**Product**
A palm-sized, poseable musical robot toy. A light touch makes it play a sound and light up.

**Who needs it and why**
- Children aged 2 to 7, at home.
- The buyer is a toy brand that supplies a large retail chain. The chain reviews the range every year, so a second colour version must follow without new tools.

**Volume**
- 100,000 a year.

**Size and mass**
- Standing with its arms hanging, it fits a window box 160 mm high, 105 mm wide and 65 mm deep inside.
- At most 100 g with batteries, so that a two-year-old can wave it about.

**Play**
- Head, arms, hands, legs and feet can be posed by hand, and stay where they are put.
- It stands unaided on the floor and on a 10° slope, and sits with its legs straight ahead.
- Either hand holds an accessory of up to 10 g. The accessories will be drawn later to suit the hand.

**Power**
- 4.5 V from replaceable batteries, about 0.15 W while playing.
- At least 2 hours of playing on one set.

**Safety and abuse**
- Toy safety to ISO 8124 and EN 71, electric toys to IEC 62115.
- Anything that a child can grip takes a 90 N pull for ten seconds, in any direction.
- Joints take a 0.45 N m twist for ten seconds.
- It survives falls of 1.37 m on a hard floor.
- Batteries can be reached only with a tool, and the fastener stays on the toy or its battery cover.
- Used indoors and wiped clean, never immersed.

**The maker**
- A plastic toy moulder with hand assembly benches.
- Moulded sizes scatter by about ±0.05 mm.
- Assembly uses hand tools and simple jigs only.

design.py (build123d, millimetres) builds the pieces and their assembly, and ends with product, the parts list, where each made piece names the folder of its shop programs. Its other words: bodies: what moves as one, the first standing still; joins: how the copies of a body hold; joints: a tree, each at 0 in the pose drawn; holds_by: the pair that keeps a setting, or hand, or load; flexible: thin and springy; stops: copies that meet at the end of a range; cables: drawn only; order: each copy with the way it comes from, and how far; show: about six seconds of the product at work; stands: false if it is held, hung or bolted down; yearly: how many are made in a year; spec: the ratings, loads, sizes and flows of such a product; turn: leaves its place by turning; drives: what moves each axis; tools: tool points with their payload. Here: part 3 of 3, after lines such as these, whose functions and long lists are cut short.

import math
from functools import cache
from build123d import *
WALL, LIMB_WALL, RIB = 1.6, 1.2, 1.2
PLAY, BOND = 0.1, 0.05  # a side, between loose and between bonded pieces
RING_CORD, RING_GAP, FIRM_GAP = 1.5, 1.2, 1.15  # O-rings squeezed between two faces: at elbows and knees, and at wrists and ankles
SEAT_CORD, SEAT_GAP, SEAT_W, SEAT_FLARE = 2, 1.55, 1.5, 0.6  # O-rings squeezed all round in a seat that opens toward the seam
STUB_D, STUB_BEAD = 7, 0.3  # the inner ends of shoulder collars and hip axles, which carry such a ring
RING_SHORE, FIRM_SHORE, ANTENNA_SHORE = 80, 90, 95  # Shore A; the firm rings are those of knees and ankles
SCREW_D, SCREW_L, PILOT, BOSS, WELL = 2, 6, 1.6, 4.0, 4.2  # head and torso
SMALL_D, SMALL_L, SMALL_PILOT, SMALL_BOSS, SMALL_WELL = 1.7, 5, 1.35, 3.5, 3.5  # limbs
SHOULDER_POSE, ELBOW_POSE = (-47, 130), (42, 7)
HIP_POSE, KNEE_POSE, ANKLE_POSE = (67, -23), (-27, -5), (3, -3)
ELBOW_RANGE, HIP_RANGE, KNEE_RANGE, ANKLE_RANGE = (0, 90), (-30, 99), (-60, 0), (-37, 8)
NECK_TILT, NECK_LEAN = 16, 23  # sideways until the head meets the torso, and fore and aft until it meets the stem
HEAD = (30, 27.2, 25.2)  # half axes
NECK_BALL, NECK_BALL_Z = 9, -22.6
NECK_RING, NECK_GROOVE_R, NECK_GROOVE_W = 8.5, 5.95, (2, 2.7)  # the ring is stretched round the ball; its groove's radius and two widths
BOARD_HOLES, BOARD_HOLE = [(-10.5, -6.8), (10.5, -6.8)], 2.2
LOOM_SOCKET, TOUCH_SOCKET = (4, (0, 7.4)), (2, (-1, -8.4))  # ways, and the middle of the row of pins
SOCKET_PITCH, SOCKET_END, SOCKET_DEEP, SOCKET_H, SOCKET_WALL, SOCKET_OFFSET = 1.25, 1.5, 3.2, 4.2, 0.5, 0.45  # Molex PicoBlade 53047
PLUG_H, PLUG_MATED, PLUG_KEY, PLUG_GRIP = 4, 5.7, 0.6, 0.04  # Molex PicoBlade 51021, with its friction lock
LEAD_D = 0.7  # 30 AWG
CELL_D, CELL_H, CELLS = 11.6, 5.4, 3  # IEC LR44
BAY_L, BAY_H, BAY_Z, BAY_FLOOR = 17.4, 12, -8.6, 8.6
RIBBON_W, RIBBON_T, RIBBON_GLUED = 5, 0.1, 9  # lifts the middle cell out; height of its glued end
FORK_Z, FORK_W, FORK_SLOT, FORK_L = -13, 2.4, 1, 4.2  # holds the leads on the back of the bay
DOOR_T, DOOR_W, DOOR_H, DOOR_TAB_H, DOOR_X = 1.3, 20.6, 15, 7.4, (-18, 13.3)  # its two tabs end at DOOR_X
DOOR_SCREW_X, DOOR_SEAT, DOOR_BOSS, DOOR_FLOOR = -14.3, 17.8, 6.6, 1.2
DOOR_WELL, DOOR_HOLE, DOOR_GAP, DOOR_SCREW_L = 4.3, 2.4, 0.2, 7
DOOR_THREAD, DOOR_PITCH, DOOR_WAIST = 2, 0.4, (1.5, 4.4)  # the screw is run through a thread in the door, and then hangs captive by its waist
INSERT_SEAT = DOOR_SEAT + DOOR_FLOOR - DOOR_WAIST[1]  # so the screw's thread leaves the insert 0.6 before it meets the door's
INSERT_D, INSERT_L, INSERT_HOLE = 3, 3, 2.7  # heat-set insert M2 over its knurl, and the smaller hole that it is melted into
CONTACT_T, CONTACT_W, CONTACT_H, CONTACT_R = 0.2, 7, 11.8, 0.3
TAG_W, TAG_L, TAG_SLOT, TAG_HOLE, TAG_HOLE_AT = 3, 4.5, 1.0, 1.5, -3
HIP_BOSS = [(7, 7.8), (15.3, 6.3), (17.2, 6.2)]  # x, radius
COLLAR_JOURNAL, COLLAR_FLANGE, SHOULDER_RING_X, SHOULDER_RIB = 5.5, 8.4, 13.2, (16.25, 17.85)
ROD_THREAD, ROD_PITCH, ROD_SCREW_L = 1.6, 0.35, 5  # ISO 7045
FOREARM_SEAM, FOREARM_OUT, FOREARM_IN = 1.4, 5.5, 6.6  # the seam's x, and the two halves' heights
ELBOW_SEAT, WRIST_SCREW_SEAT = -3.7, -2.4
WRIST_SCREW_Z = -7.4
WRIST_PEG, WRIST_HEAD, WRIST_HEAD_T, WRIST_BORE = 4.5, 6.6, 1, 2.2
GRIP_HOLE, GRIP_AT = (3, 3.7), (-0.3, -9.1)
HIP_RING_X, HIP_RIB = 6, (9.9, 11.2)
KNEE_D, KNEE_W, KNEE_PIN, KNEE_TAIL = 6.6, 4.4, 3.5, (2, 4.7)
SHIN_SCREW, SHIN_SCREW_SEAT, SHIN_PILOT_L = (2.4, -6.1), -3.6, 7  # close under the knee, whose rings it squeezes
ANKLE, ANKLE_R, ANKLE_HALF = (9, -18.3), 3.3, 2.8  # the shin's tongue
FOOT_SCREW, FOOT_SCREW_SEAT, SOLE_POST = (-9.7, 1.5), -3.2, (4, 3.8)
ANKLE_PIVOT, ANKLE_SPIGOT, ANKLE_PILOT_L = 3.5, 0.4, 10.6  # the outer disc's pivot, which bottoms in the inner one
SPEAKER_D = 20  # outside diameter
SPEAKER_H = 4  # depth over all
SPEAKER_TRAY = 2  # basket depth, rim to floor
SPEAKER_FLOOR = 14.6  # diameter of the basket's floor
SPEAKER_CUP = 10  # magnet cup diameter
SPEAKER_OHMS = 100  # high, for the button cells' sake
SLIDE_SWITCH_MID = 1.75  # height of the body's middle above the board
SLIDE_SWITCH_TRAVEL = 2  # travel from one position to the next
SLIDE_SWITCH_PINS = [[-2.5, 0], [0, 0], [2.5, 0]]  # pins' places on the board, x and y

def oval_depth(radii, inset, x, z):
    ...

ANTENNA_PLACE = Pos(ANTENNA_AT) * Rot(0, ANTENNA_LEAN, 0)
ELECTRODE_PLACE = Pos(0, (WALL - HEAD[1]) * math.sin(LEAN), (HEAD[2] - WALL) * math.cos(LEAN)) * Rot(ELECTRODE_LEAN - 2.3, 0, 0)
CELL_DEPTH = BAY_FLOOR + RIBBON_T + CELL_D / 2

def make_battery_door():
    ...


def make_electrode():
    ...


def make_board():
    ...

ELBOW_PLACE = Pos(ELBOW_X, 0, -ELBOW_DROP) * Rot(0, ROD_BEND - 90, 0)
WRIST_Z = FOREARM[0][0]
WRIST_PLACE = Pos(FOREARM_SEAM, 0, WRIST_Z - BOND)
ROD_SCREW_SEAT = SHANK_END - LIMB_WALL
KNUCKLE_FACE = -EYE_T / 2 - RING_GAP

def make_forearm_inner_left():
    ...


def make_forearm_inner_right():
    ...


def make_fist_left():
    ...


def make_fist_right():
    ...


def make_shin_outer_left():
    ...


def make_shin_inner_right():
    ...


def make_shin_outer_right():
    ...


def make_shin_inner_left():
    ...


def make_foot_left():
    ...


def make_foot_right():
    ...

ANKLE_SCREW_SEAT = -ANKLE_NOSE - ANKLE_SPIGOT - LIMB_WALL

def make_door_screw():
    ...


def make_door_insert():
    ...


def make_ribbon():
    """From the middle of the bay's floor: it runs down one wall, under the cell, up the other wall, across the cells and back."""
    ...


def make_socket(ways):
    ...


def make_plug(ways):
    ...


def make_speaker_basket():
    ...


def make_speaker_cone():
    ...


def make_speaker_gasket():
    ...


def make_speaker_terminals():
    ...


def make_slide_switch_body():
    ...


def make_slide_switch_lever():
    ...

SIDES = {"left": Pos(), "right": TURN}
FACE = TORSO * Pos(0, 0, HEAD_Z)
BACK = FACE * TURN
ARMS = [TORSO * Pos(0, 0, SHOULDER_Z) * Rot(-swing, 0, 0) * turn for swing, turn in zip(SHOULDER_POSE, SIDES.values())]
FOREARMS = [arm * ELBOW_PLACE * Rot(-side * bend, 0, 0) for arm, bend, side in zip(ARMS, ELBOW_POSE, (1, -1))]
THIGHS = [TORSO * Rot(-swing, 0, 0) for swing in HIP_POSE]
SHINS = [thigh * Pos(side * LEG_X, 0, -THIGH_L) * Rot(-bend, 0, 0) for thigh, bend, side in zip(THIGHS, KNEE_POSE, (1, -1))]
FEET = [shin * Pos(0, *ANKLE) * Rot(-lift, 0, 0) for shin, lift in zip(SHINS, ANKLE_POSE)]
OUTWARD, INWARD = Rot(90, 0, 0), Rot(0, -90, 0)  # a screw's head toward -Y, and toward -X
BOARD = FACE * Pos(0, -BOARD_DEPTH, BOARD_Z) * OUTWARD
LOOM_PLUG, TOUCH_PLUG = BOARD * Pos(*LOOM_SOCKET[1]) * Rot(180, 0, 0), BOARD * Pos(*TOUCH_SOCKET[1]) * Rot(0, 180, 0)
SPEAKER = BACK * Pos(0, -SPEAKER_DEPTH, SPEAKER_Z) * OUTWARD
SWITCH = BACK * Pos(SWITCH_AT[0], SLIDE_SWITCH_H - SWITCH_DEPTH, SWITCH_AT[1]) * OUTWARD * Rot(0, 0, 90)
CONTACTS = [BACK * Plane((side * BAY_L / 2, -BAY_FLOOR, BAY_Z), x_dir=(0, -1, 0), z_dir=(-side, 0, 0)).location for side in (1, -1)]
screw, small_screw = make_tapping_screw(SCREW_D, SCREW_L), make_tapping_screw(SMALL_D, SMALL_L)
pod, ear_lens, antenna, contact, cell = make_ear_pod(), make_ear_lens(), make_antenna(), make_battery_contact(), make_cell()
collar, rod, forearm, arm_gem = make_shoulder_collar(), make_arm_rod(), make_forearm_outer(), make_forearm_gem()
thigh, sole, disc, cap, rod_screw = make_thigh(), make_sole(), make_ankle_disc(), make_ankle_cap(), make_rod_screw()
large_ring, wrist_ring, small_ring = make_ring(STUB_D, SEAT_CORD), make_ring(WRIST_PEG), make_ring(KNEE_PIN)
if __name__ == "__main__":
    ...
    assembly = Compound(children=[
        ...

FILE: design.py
        *[FACE * turn * ANTENNA_PLACE * antenna for turn in SIDES.values()],  # Antenna
        FACE * ELECTRODE_PLACE * make_electrode(),  # Electrode-1
        BOARD * make_board(),  # Board-1
        *[BOARD * Pos(x, y) * Rot(180, 0, 0) * screw for x, y in BOARD_HOLES],  # Board screw
        LOOM_PLUG * make_socket(LOOM_SOCKET[0]),  # Loom socket-1
        LOOM_PLUG * make_plug(LOOM_SOCKET[0]),  # Loom plug-1
        TOUCH_PLUG * make_socket(TOUCH_SOCKET[0]),  # Touch socket-1
        TOUCH_PLUG * make_plug(TOUCH_SOCKET[0]),  # Touch plug-1
        SPEAKER * make_speaker_basket(),  # Speaker basket-1
        SPEAKER * make_speaker_cone(),  # Speaker cone-1
        SPEAKER * make_speaker_gasket(),  # Speaker gasket-1
        SPEAKER * make_speaker_terminals(),  # Speaker terminals-1
        SWITCH * make_slide_switch_body(),  # Switch body-1
        SWITCH * make_slide_switch_lever(),  # Switch lever-1
        *[place * contact for place in CONTACTS],  # Battery contact
        *[BACK * Pos((CELLS / 2 - k) * CELL_H, -CELL_DEPTH, BAY_Z) * INWARD * cell for k in range(CELLS)],  # Cell
        BACK * Pos(0, -BAY_FLOOR, BAY_Z) * make_ribbon(),  # Ribbon-1
        BACK * make_battery_door(),  # Battery door-1
        BACK * Pos(DOOR_SCREW_X, -DOOR_SEAT - DOOR_FLOOR, BAY_Z) * OUTWARD * make_door_screw(),  # Door screw-1
        BACK * Pos(DOOR_SCREW_X, INSERT_L - INSERT_SEAT, BAY_Z) * Rot(-90, 0, 0) * make_door_insert(),  # Door insert-1
        *[arm * collar for arm in ARMS],  # Shoulder collar
        *[arm * Pos(SHOULDER_RING_X, 0, 0) * INWARD * large_ring for arm in ARMS],  # Shoulder ring
        *[arm * ELBOW_PLACE * rod for arm in ARMS],  # Arm rod
        *[arm * Pos(ROD_SCREW_SEAT, 0, 0) * INWARD * rod_screw for arm in ARMS],  # Rod screw
        *[place * forearm for place in FOREARMS],  # Forearm outer
        FOREARMS[0] * make_forearm_inner_left(),  # Forearm inner left-1
        FOREARMS[1] * make_forearm_inner_right(),  # Forearm inner right-1
        *[place * arm_gem for place in FOREARMS],  # Forearm gem
        *[place * Pos(ELBOW_SEAT, 0, 0) * INWARD * small_screw for place in FOREARMS],  # Elbow screw
        *[place * Pos(KNUCKLE_FACE + RING_GAP / 2, 0, 0) * INWARD * small_ring for place in FOREARMS],  # Elbow ring
        *[place * Pos(WRIST_SCREW_SEAT, 0, WRIST_SCREW_Z) * INWARD * small_screw for place in FOREARMS],  # Wrist screw
        *[place * Pos(FOREARM_SEAM, 0, WRIST_Z + LIMB_WALL + (FIRM_GAP - BOND) / 2) * wrist_ring for place in FOREARMS],  # Wrist ring
        FOREARMS[0] * WRIST_PLACE * make_fist_left(),  # Fist left-1
        FOREARMS[1] * WRIST_PLACE * make_fist_right(),  # Fist right-1
        *[place * turn * thigh for place, turn in zip(THIGHS, SIDES.values())],  # Thigh
        *[place * turn * Pos(HIP_RING_X, 0, 0) * INWARD * large_ring for place, turn in zip(THIGHS, SIDES.values())],  # Hip ring
        *[place * turn * Pos((KNEE_W + RING_GAP) / 2, 0, 0) * INWARD * small_ring for place in SHINS for turn in SIDES.values()],  # Knee ring
        SHINS[0] * make_shin_outer_left(),  # Shin outer left-1
        SHINS[0] * make_shin_inner_left(),  # Shin inner left-1
        SHINS[1] * make_shin_outer_right(),  # Shin outer right-1
        SHINS[1] * make_shin_inner_right(),  # Shin inner right-1
        *[place * Pos(0, *SHIN_SCREW) * turn * Pos(SHIN_SCREW_SEAT, 0, 0) * INWARD * small_screw for place, turn in zip(SHINS, SIDES.values())],  # Shin screw
        FEET[0] * make_foot_left(),  # Foot left-1
        FEET[1] * make_foot_right(),  # Foot right-1
        *[place * sole for place in FEET],  # Sole
        *[place * Pos(0, *FOOT_SCREW) * turn * Pos(FOOT_SCREW_SEAT, 0, 0) * INWARD * small_screw for place, turn in zip(FEET, SIDES.values())],  # Foot screw
        *[place * turn * Pos(ANKLE_HALF + FIRM_GAP / 2, 0, 0) * INWARD * small_ring for place in FEET for turn in SIDES.values()],  # Ankle ring
        *[place * turn * disc for place, turn in zip(FEET, SIDES.values())],  # Ankle disc
        *[place * turn * cap for place, turn in zip(FEET, SIDES.values())],  # Ankle cap
        *[place * turn * Pos(ANKLE_SCREW_SEAT, 0, 0) * INWARD * small_screw for place, turn in zip(FEET, SIDES.values())],  # Ankle screw
    ])


def spot(place, *point):
    return [round(v, 3) for v in (place * Pos(*point)).position]


def way(place, *direction):
    return [round(b - a, 5) for a, b in zip(place.position, (place * Pos(*direction)).position)]


def made(name, material, finish, **more):
    return {name: {"folder": name.lower().replace(" ", "_"), "material": material, "finish": finish, **more}}


def hinge(name, on, moves, place, axis, holds_by, limits=None, pose=0):
    joint = {"name": name, "type": "hinge", "on": on, "moves": moves, "at": spot(place, 0, 0, 0), "axis": axis, "holds_by": holds_by}
    return {**joint, "range": [limit - pose for limit in limits]} if limits else joint


def lead(colour, start, between, end):
    """An insulated wire inside the head: its two ends with their headings, and the points that it passes, from the head's centre."""
    points = [spot(start[0], *start[1]), *[spot(FACE, *point) for point in between], spot(end[0], *end[1])]
    runs = [(Vector(b) - Vector(a)).normalized() for a, b in zip(points, points[1:])]
    headings = [way(start[0], *start[2]), *[[round(v, 3) for v in (a + b).normalized()] for a, b in zip(runs, runs[1:])], way(end[0], *end[2])]
    return {"d": LEAD_D, "finish": colour + " plastic", "through": [["head", point, heading] for point, heading in zip(points, headings)]}


def put(copies, direction=None, travel=30, **more):
    return {"put": copies, **({"from": direction, "travel": travel} if direction else {}), **more}


def group(name, *steps):
    return {"group": name, "steps": list(steps)}


def numbered(name, count):
    return [f"{name}-{k + 1}" for k in range(count)]


RED, SILVER, BLUE, GREY = "#e8281e plastic", "#a9a9ab paint", "#3cc3e6 plastic", "#8e8f8d plastic"
SPEAKER_UNIT, SWITCH_UNIT = f"small loudspeaker {SPEAKER_D} x {SPEAKER_H}, {SPEAKER_OHMS} ohm, 0.25 W", "slide switch SPDT, 8.5 x 3.7, 2 mm travel, lever 4"
RED_PIECES = ["Torso front", "Torso rear", "Head front", "Head rear", "Battery door", "Forearm outer", "Forearm inner left", "Forearm inner right",
              "Shin outer left", "Shin inner left", "Shin outer right", "Shin inner right", "Foot left", "Foot right", "Sole", "Ankle disc", "Ankle cap"]
PIECES = {}  # lenses, gems and antennae are tinted and translucent
for names, material, finish in ((RED_PIECES, "ABS", RED), (["Fist left", "Fist right"], "PVC", RED),
                                (["Visor band", "Ear cover left", "Ear cover right", "Ear pod", "Chest bezel"], "ABS", SILVER),
                                (["Visor lens", "Ear lens", "Chest gem", "Forearm gem"], "PC", BLUE), (["Shoulder collar", "Thigh"], "acetal (POM)", GREY),
                                (["Neck post"], "PA6-GF30", "black plastic"), (["Arm rod"], "zinc", "nickel"), (["Board"], "FR4", "green")):
    for piece in names:
        PIECES |= made(piece, material, finish)

RINGS = {"Neck": (NECK_RING, SEAT_CORD), "Shoulder": (STUB_D, SEAT_CORD), "Hip": (STUB_D, SEAT_CORD), "Elbow": (SMALL_BOSS, RING_CORD),
         "Wrist": (WRIST_PEG, RING_CORD), "Knee": (KNEE_PIN, RING_CORD), "Ankle": (ANKLE_PIVOT, RING_CORD)}
FORWARD, REAR, FRONT = [-1, 0, 0], [0, 1, 0], [0, -1, 0]
BODIES, JOINTS, STOPS, JOINS, LIMB_STEPS = {}, [], [], [], []

for k, side in enumerate(SIDES):
    n, out = k + 1, 1 - 2 * k
    arm, shin, foot = FOREARMS[k], SHINS[k], FEET[k]
    inner, fist = f"Forearm inner {side}-1", f"Fist {side}-1"
    knee_rings, ankle_rings = (numbered(name, 4)[2 * k:2 * n][::out] for name in ("Knee ring", "Ankle ring"))  # outer, inner
    BODIES |= {f"{side} upper arm": [f"Shoulder collar-{n}", f"Shoulder ring-{n}", f"Arm rod-{n}", f"Rod screw-{n}"],
               f"{side} forearm": [f"Forearm outer-{n}", inner, f"Forearm gem-{n}", f"Elbow ring-{n}", f"Elbow screw-{n}", f"Wrist screw-{n}"],
               f"{side} fist": [fist, f"Wrist ring-{n}"],
               f"{side} thigh": [f"Thigh-{n}", f"Hip ring-{n}"],
               f"{side} shin": [f"Shin outer {side}-1", f"Shin inner {side}-1", *knee_rings, f"Shin screw-{n}"],
               f"{side} foot": [f"Foot {side}-1", f"Sole-{n}", f"Foot screw-{n}", f"Ankle disc-{n}", f"Ankle cap-{n}", f"Ankle screw-{n}", *ankle_rings]}
    JOINTS += [hinge(f"{side} shoulder", "torso", f"{side} upper arm", ARMS[k] * Pos(sum(SHOULDER_RIB) / 2, 0, 0), FORWARD,
                     [f"Shoulder ring-{n}", "Torso front-1"]),
               hinge(f"{side} elbow", f"{side} upper arm", f"{side} forearm", arm, way(arm, -out, 0, 0),
                     [f"Elbow ring-{n}", f"Arm rod-{n}"], ELBOW_RANGE, ELBOW_POSE[k]),
               hinge(f"{side} wrist", f"{side} forearm", f"{side} fist", arm * WRIST_PLACE, way(arm, 0, 0, -1),
                     [f"Wrist ring-{n}", f"Forearm outer-{n}"]),
               hinge(f"{side} hip", "torso", f"{side} thigh", THIGHS[k] * Pos(out * HIP_BOSS[-1][0], 0, 0), FORWARD,
                     [f"Hip ring-{n}", "Torso front-1"], HIP_RANGE, HIP_POSE[k]),
               hinge(f"{side} knee", f"{side} thigh", f"{side} shin", shin, FORWARD,
                     [knee_rings[0], f"Thigh-{n}"], KNEE_RANGE, KNEE_POSE[k]),
               hinge(f"{side} ankle", f"{side} shin", f"{side} foot", foot, FORWARD,
                     [ankle_rings[0], f"Shin outer {side}-1"], ANKLE_RANGE, ANKLE_POSE[k])]
    STOPS += [{"joint": f"{side} hip", "at": end - HIP_POSE[k], "between": [f"Thigh-{n}", "Torso rear-1"]} for end in HIP_RANGE]
    STOPS += [{"joint": f"{side} elbow", "at": ELBOW_RANGE[0] - ELBOW_POSE[k], "between": [f"Arm rod-{n}", inner]},
              {"joint": f"{side} knee", "at": KNEE_RANGE[1] - KNEE_POSE[k], "between": [f"Thigh-{n}", f"Shin outer {side}-1"]}]
    JOINS += [[f"Arm rod-{n}", f"Shoulder collar-{n}", "press"], [f"Forearm gem-{n}", f"Forearm outer-{n}", "glue"], [f"Sole-{n}", f"Foot {side}-1", "glue"],
              [f"Ear cover {side}-1", "Head rear-1", "glue"], [f"Ear lens-{n}", f"Ear pod-{n}", "glue"], [f"Battery contact-{n}", "Head rear-1", "glue"]]
    inward, inside, outside = way(arm, -1, 0, 0), [-out, 0, 0], [out, 0, 0]
    LIMB_STEPS += [
        group(f"{side} ear", put([f"Ear pod-{n}"]), put([f"Ear lens-{n}"], inside, 12)),
        group(f"{side} hand", put([fist]), put([f"Wrist ring-{n}"], way(arm, 0, 0, 1), 6)),
        group(f"{side} arm", put([f"Forearm outer-{n}"]), put([f"Forearm gem-{n}"], way(arm, 1, 0, 0), 8),
              put([f"Arm rod-{n}"], inward, 20), put([f"@{side} hand"], inward, 20), put([f"Elbow ring-{n}"], inward, 5),
              put([inner], path=[way(arm, -5, 0, 0), way(arm, 0, 25 * out, 0)]), put([f"Elbow screw-{n}", f"Wrist screw-{n}"], inward, 12),
              put([f"Shoulder collar-{n}"], inside, 15), put([f"Rod screw-{n}", f"Shoulder ring-{n}"], inside, 10)),
        group(f"{side} shoe", put([f"Sole-{n}"]), put([f"Foot {side}-1"], way(foot, 0, 0, 1), 15), put([f"Foot screw-{n}"], inside, 15)),
        group(f"{side} pivot", put([f"Ankle disc-{n}"]), put(ankle_rings[:1], inside, 10)),
        group(f"{side} leg", put([f"Shin outer {side}-1"]), put(knee_rings[:1], inside, 15), put([f"Thigh-{n}"], inside, 20), put([f"Hip ring-{n}", knee_rings[1]], inside, 6),
              put([f"Shin inner {side}-1"], inside, 20), put([f"Shin screw-{n}"], inside, 15),
              put([f"@{side} shoe"], way(foot, 0, 0.3, -1), 25), put([f"@{side} pivot"], outside, 16),
              put(ankle_rings[1:], inside, 8), put([f"Ankle cap-{n}"], inside, 8), put([f"Ankle screw-{n}"], inside, 12))]

LOOM_LOOP = [(-3, 0, FORK_Z, 0), (0, 0, FORK_Z, 0), (3, 0, FORK_Z, 0), (11.5, 0.6, -11.4, 0), (13, 1.6, 0, 0), (1, 2.8, 9, 0), (-12, 3.8, 2, 0), (-8, 4.4, -7.5, 0),
             (-1, 4.6, -5, 0.5), (0, 4.8, 0, 1)]  # x, forward from the fork, z, and how far the leads have fanned out to the plug
SWITCH_PIN_TIP, SPEAKER_PAD = -3.2, (SPEAKER_CUP * 0.1, -(SPEAKER_FLOOR + SPEAKER_CUP) / 4, -SPEAKER_TRAY - 1.3)
SPEAKER_PARTS = ["Speaker basket-1", "Speaker cone-1", "Speaker gasket-1", "Speaker terminals-1"]
TOY_PULL, TOY_TWIST = 90, 0.45  # N and N m: a toy's proof loads, which last ten seconds and not for good
# Antennae, ear pods and ankle discs take that pull with their own shell held, so that no joint carries it: it shears an antenna's flange
# with 2.5 MPa, a pod's with 1.6 MPa, and the thread in an ankle's pivot with 6 MPa.
PULLS = [("Head front-1", [0, 0, 1]), ("Fist left-1", way(FOREARMS[0], 0, 0, -1)), ("Foot right-1", way(SHINS[1], 0, 0, -1))]


def loom_lead(colour, pole, start, *approach):
    """One of the four leads that lie side by side in the fork, and then in a loop that lets the two shells lie next to each other."""
    depth, across = BAY_FLOOR - RIB - (pole + 1) * (LEAD_D + PLAY), (pole - (LOOM_SOCKET[0] - 1) / 2) * SOCKET_PITCH
    loop = [(x + fan * across, depth - forward, z) for x, forward, z, fan in LOOM_LOOP]
    return lead(colour, start, [*[(x, depth - forward, z) for x, forward, z in approach], *loop], (LOOM_PLUG, (across, 0, PLUG_MATED), (0, 0, -1)))


product = {
    "name": "Touch-and-sound toy robot",
    "yearly": 100000,
    "pieces": {
        **PIECES,
        **made("Battery contact", "stainless spring steel 301", "nickel", flexible=True),
        **made("Antenna", "TPU", "#f3c6da plastic", shore_a=ANTENNA_SHORE),
        **made("Electrode", "copper", "copper"),
        **{name: {"bought": f"TAPPING {SCREW_D}x{SCREW_L}"} for name in ("Torso screw", "Head screw", "Board screw")},
        **{name: {"bought": f"TAPPING {SMALL_D}x{SMALL_L}"} for name in ("Elbow screw", "Wrist screw", "Shin screw", "Foot screw", "Ankle screw")},
        "Rod screw": {"bought": f"ISO7045 M{ROD_THREAD}x{ROD_SCREW_L}"},
        **{f"{name} ring": {"bought": f"ORING {bore}x{cord}", "material": f"rubber NBR {FIRM_SHORE if name in ('Knee', 'Ankle') else RING_SHORE} Shore A"}
           for name, (bore, cord) in RINGS.items()},  # all fitted dry
        "Door screw": {"bought": f"captive pan head screw M2 x {DOOR_SCREW_L}, waisted", "material": "steel", "finish": "nickel", "grams": 0.2,
                       "threads": [{"male": True, "d": DOOR_THREAD, "pitch": DOOR_PITCH, "from": [0, 0, -DOOR_WAIST[1]], "to": [0, 0, -DOOR_SCREW_L]}]},
        "Door insert": {"bought": f"INSERT M2x{INSERT_L}"},
        "Ribbon": {"bought": f"polyester ribbon, {RIBBON_W} wide", "material": "fabric", "finish": "black", "grams": 0.02},
        **{f"{name} {part}": {"bought": f"{part} {SOCKET_PITCH} mm pitch, {ways} way, Molex PicoBlade {series}", "material": "PA66", "finish": "white plastic", "grams": 0.1}
           for name, (ways, _) in (("Loom", LOOM_SOCKET), ("Touch", TOUCH_SOCKET)) for part, series in (("socket", 53047), ("plug", 51021))},
        "Cell": {"bought": "alkaline button cell LR44, 1.5 V, 0.12 Ah", "material": "steel", "finish": "nickel", "grams": 1.9},
        "Speaker basket": {"bought": SPEAKER_UNIT, "material": "zinc steel", "finish": "zinc steel", "grams": 2.4},
        "Speaker cone": {"bought": SPEAKER_UNIT, "material": "paper or polyester film", "finish": "black", "grams": 0.08, "flexible": True},
        "Speaker gasket": {"bought": SPEAKER_UNIT, "material": "grey board", "finish": "grey", "grams": 0.04},
        "Speaker terminals": {"bought": SPEAKER_UNIT, "material": "epoxy board with solder pads", "finish": "green", "grams": 0.01},
        "Switch body": {"bought": SWITCH_UNIT, "material": "zinc steel", "finish": "zinc steel", "grams": 0.24},
        "Switch lever": {"bought": SWITCH_UNIT, "material": "pom", "finish": "black plastic", "grams": 0.04},
    },
    "bodies": {
        "torso": ["Torso front-1", "Torso rear-1", "Chest bezel-1", "Chest gem-1", "Neck post-1", *numbered("Torso screw", 4)],
        "head": ["Head front-1", "Head rear-1", "Neck ring-1", "Visor band-1", "Visor lens-1", "Ear cover left-1", "Ear cover right-1", "Electrode-1", "Board-1", "Switch body-1",
                 "Battery door-1", "Door screw-1", "Door insert-1", "Ribbon-1", *SPEAKER_PARTS, *numbered("Head screw", 4), *numbered("Cell", CELLS),
                 "Loom socket-1", "Loom plug-1", "Touch socket-1", "Touch plug-1",
                 *[copy for name in ("Ear pod", "Ear lens", "Antenna", "Board screw", "Battery contact") for copy in numbered(name, 2)]],
        "switch lever": ["Switch lever-1"],
        **BODIES,
    },
    "joins": [["Chest bezel-1", "Torso front-1", "glue"], ["Chest gem-1", "Chest bezel-1", "glue"], ["Visor band-1", "Head front-1", "glue"], ["Electrode-1", "Head front-1", "glue"],
              ["Speaker gasket-1", "Head rear-1", "glue"], ["Switch body-1", "Head rear-1", "glue"], ["Ribbon-1", "Head rear-1", "glue"],
              ["Door insert-1", "Head rear-1", "press"],  # it is melted in, and holds by its knurl
              *[join for name in ("Loom", "Touch") for join in ([f"{name} socket-1", "Board-1", "solder"], [f"{name} plug-1", f"{name} socket-1", "press"])],
              *JOINS],
    "joints": [
        {"name": "neck", "type": "ball", "on": "torso", "moves": "head", "at": spot(FACE, 0, 0, NECK_BALL_Z), "axis": [0, 0, 1],
         "range": {"tilt": [-NECK_TILT, NECK_TILT], "lean": [-NECK_LEAN, NECK_LEAN], "turn": [-180, 180]}, "holds_by": ["Neck ring-1", "Neck post-1"]},
        *JOINTS,
        {"name": "switch", "type": "slide", "on": "head", "moves": "switch lever", "at": spot(SWITCH, 0, 0, SLIDE_SWITCH_MID), "axis": way(SWITCH, 1, 0, 0), "range": [0, SLIDE_SWITCH_TRAVEL]},
    ],
    "stops": STOPS,
    "tools": [{"on": f"Fist {side}-1", "at": spot(arm * WRIST_PLACE, GRIP_AT[0], 0, GRIP_AT[1]), "payload_kg": 0.01} for side, arm in zip(SIDES, FOREARMS)],
    # At a friction of 0.25 the joints slip at about, in mN m: neck 70, shoulder 55, elbow 30, wrist 60, hip 55, knee 40, ankle 75.
    "drives": [],  # it has no motor: every axis is posed by hand and holds by friction
    # One rail: three LR44 cells, through the slide switch in the plus lead, the loom's plug, a MOSFET against reversed cells and a resettable fuse.
    # It takes 0.03 A while it plays; with 5 ohm in each cell the rail then stands at 4.0 V, and at 3.5 V when the cells are down to 1.3 V.
    # Speaker: across the speech chip's two PWM pins, through a resistor, by the two yellow leads. Visor LEDs: on the board, switched by a MOSFET.
    # Electrode: the touch chip, which has a 2.5 V regulator of its own, by the white lead and its plug.
    "cables": [
        lead("red", (CONTACTS[0], (TAG_HOLE_AT, 0, 0), (0, 0, -1)), [(-14.5, 4.6, -6), (-17.6, 5.6, 0.5)], (SWITCH, (0, 0, SWITCH_PIN_TIP), (0, 0, 1))),
        loom_lead("red", 0, (SWITCH, (SLIDE_SWITCH_PINS[2][0], 0, SWITCH_PIN_TIP), (0, 0, -1)), (-20.5, 1, 2), (-19, 1, -6), (-10.5, 0, -12)),
        *[loom_lead("yellow", pole, (SPEAKER, (out * SPEAKER_PAD[0], *SPEAKER_PAD[1:]), (0, 0, -1)), (-2 - out, 1.8, 1), (-5.5, 0.6, -4), (-7, 0, -9.5))
          for pole, out in ((1, 1), (2, -1))],
        loom_lead("black", 3, (CONTACTS[1], (TAG_HOLE_AT, 0, CONTACT_T), (0, 0, 1)), (2, 0, -7), (-3, 0.4, -5.5), (-6.5, 0, -9.6)),
        lead("white", (FACE * ELECTRODE_PLACE, (5, 3, -1.05), (0, 0, -1)), [(7, -7.5, 12), (7, -6, 2), (5, -4, -6), (1.5, -1, -10.5)],
             (TOUCH_PLUG, (-SOCKET_PITCH / 2, 0, PLUG_MATED), (0, 0, -1))),
    ],
    "order": [
        *LIMB_STEPS,
        group("back", put(["Head rear-1"]), put(["Door insert-1"], FRONT), put(SPEAKER_PARTS, FRONT), put(["Switch body-1", "Switch lever-1"], FRONT),
              put([*numbered("Battery contact", 2), "Ribbon-1"], REAR)),
        group("neck", put(["Neck post-1"]), put(["Neck ring-1"], [0, 0, 1], 9)),
        group("board", put(["Board-1"]), put(["Loom socket-1", "Touch socket-1"], REAR, 6)),
        group("head", put(["Head front-1"]), put(["Visor lens-1"], FRONT), put(["Visor band-1"], FRONT),
              put(["Electrode-1"], path=[[0, 2, -1], [0, 25, 0]]), put(["@board"], REAR), put(numbered("Board screw", 2), REAR),
              put(["@left ear"], REAR, 15), put(["@right ear"], REAR, 15), put(numbered("Antenna", 2), REAR, 15), put(["@neck"], REAR, 15),
              put(["Touch plug-1", "Loom plug-1"], REAR, 10), put(["@back"], REAR), put(numbered("Head screw", 4), REAR),
              put(["Ear cover left-1", "Ear cover right-1"], REAR, 20)),
        group("badge", put(["Chest bezel-1"]), put(["Chest gem-1"], REAR, 12)),
        put(["Torso front-1"]), put(["@badge"], FRONT, 15), put(["@head"], path=[[0, 6, 0], [0, 0, 20]]),
        *[put([f"@{side} {limb}"], path=[[0, 7, 0], [out * 30, 0, 0]]) for limb in ("leg", "arm") for side, out in zip(SIDES, (1, -1))],
        put(["Torso rear-1"], REAR, 50), put(numbered("Torso screw", 4), REAR),
        *[put([copy], REAR) for copy in numbered("Cell", CELLS)],
        put(["Battery door-1"], turn={"at": spot(BACK, DOOR_X[1], -oval_depth(HEAD, 0, DOOR_X[1], BAY_Z), BAY_Z), "axis": [0, 0, 1], "angle": 5},
            path=[[1.45, 1.2, 0], [0, 25, 0]]),
        put(["Door screw-1"], REAR, 15),
    ],
    "show": [
        {"move": {"switch": SLIDE_SWITCH_TRAVEL}, "seconds": 0.3},
        {"light": True, "move": {"neck.tilt": 10}, "seconds": 0.6},
        {"move": {"neck.tilt": 0, "neck.turn": 35, "left shoulder": 150, "right shoulder": -165, "left elbow": -25, "right elbow": 35,
                  "left hip": -85, "right hip": 80, "left knee": 20, "right knee": -30, "left ankle": -10, "right ankle": 5}, "seconds": 1.6},
        {"move": {"neck.turn": -35, "left elbow": 25, "left wrist": 90, "right wrist": -60, "right knee": -4, "right ankle": -20}, "seconds": 1.1},
        {"move": {"neck.turn": 0, "neck.lean": 8, "left elbow": -20, "left wrist": 0, "right wrist": 0, "right knee": -25, "right ankle": 0}, "seconds": 0.9},
        {"move": {"neck.lean": 0, "left shoulder": 0, "right shoulder": 0, "left elbow": 0, "right elbow": 0,
                  "left hip": 0, "right hip": 0, "left knee": 0, "right knee": 0, "left ankle": 0}, "seconds": 1.6},
    ],
    "stands": False,
    "spec": {"grams": 80,
             "size": [95, None, 146], "volts": 4.5, "watts": 0.15,
             "loads": [*[{"on": copy, "newtons": TOY_PULL, "way": heading} for copy, heading in PULLS],
                       *[{"joint": name, "newton_metres": TOY_TWIST} for name in ("neck", "left elbow", "left hip", "left knee", "left ankle")]]},
}
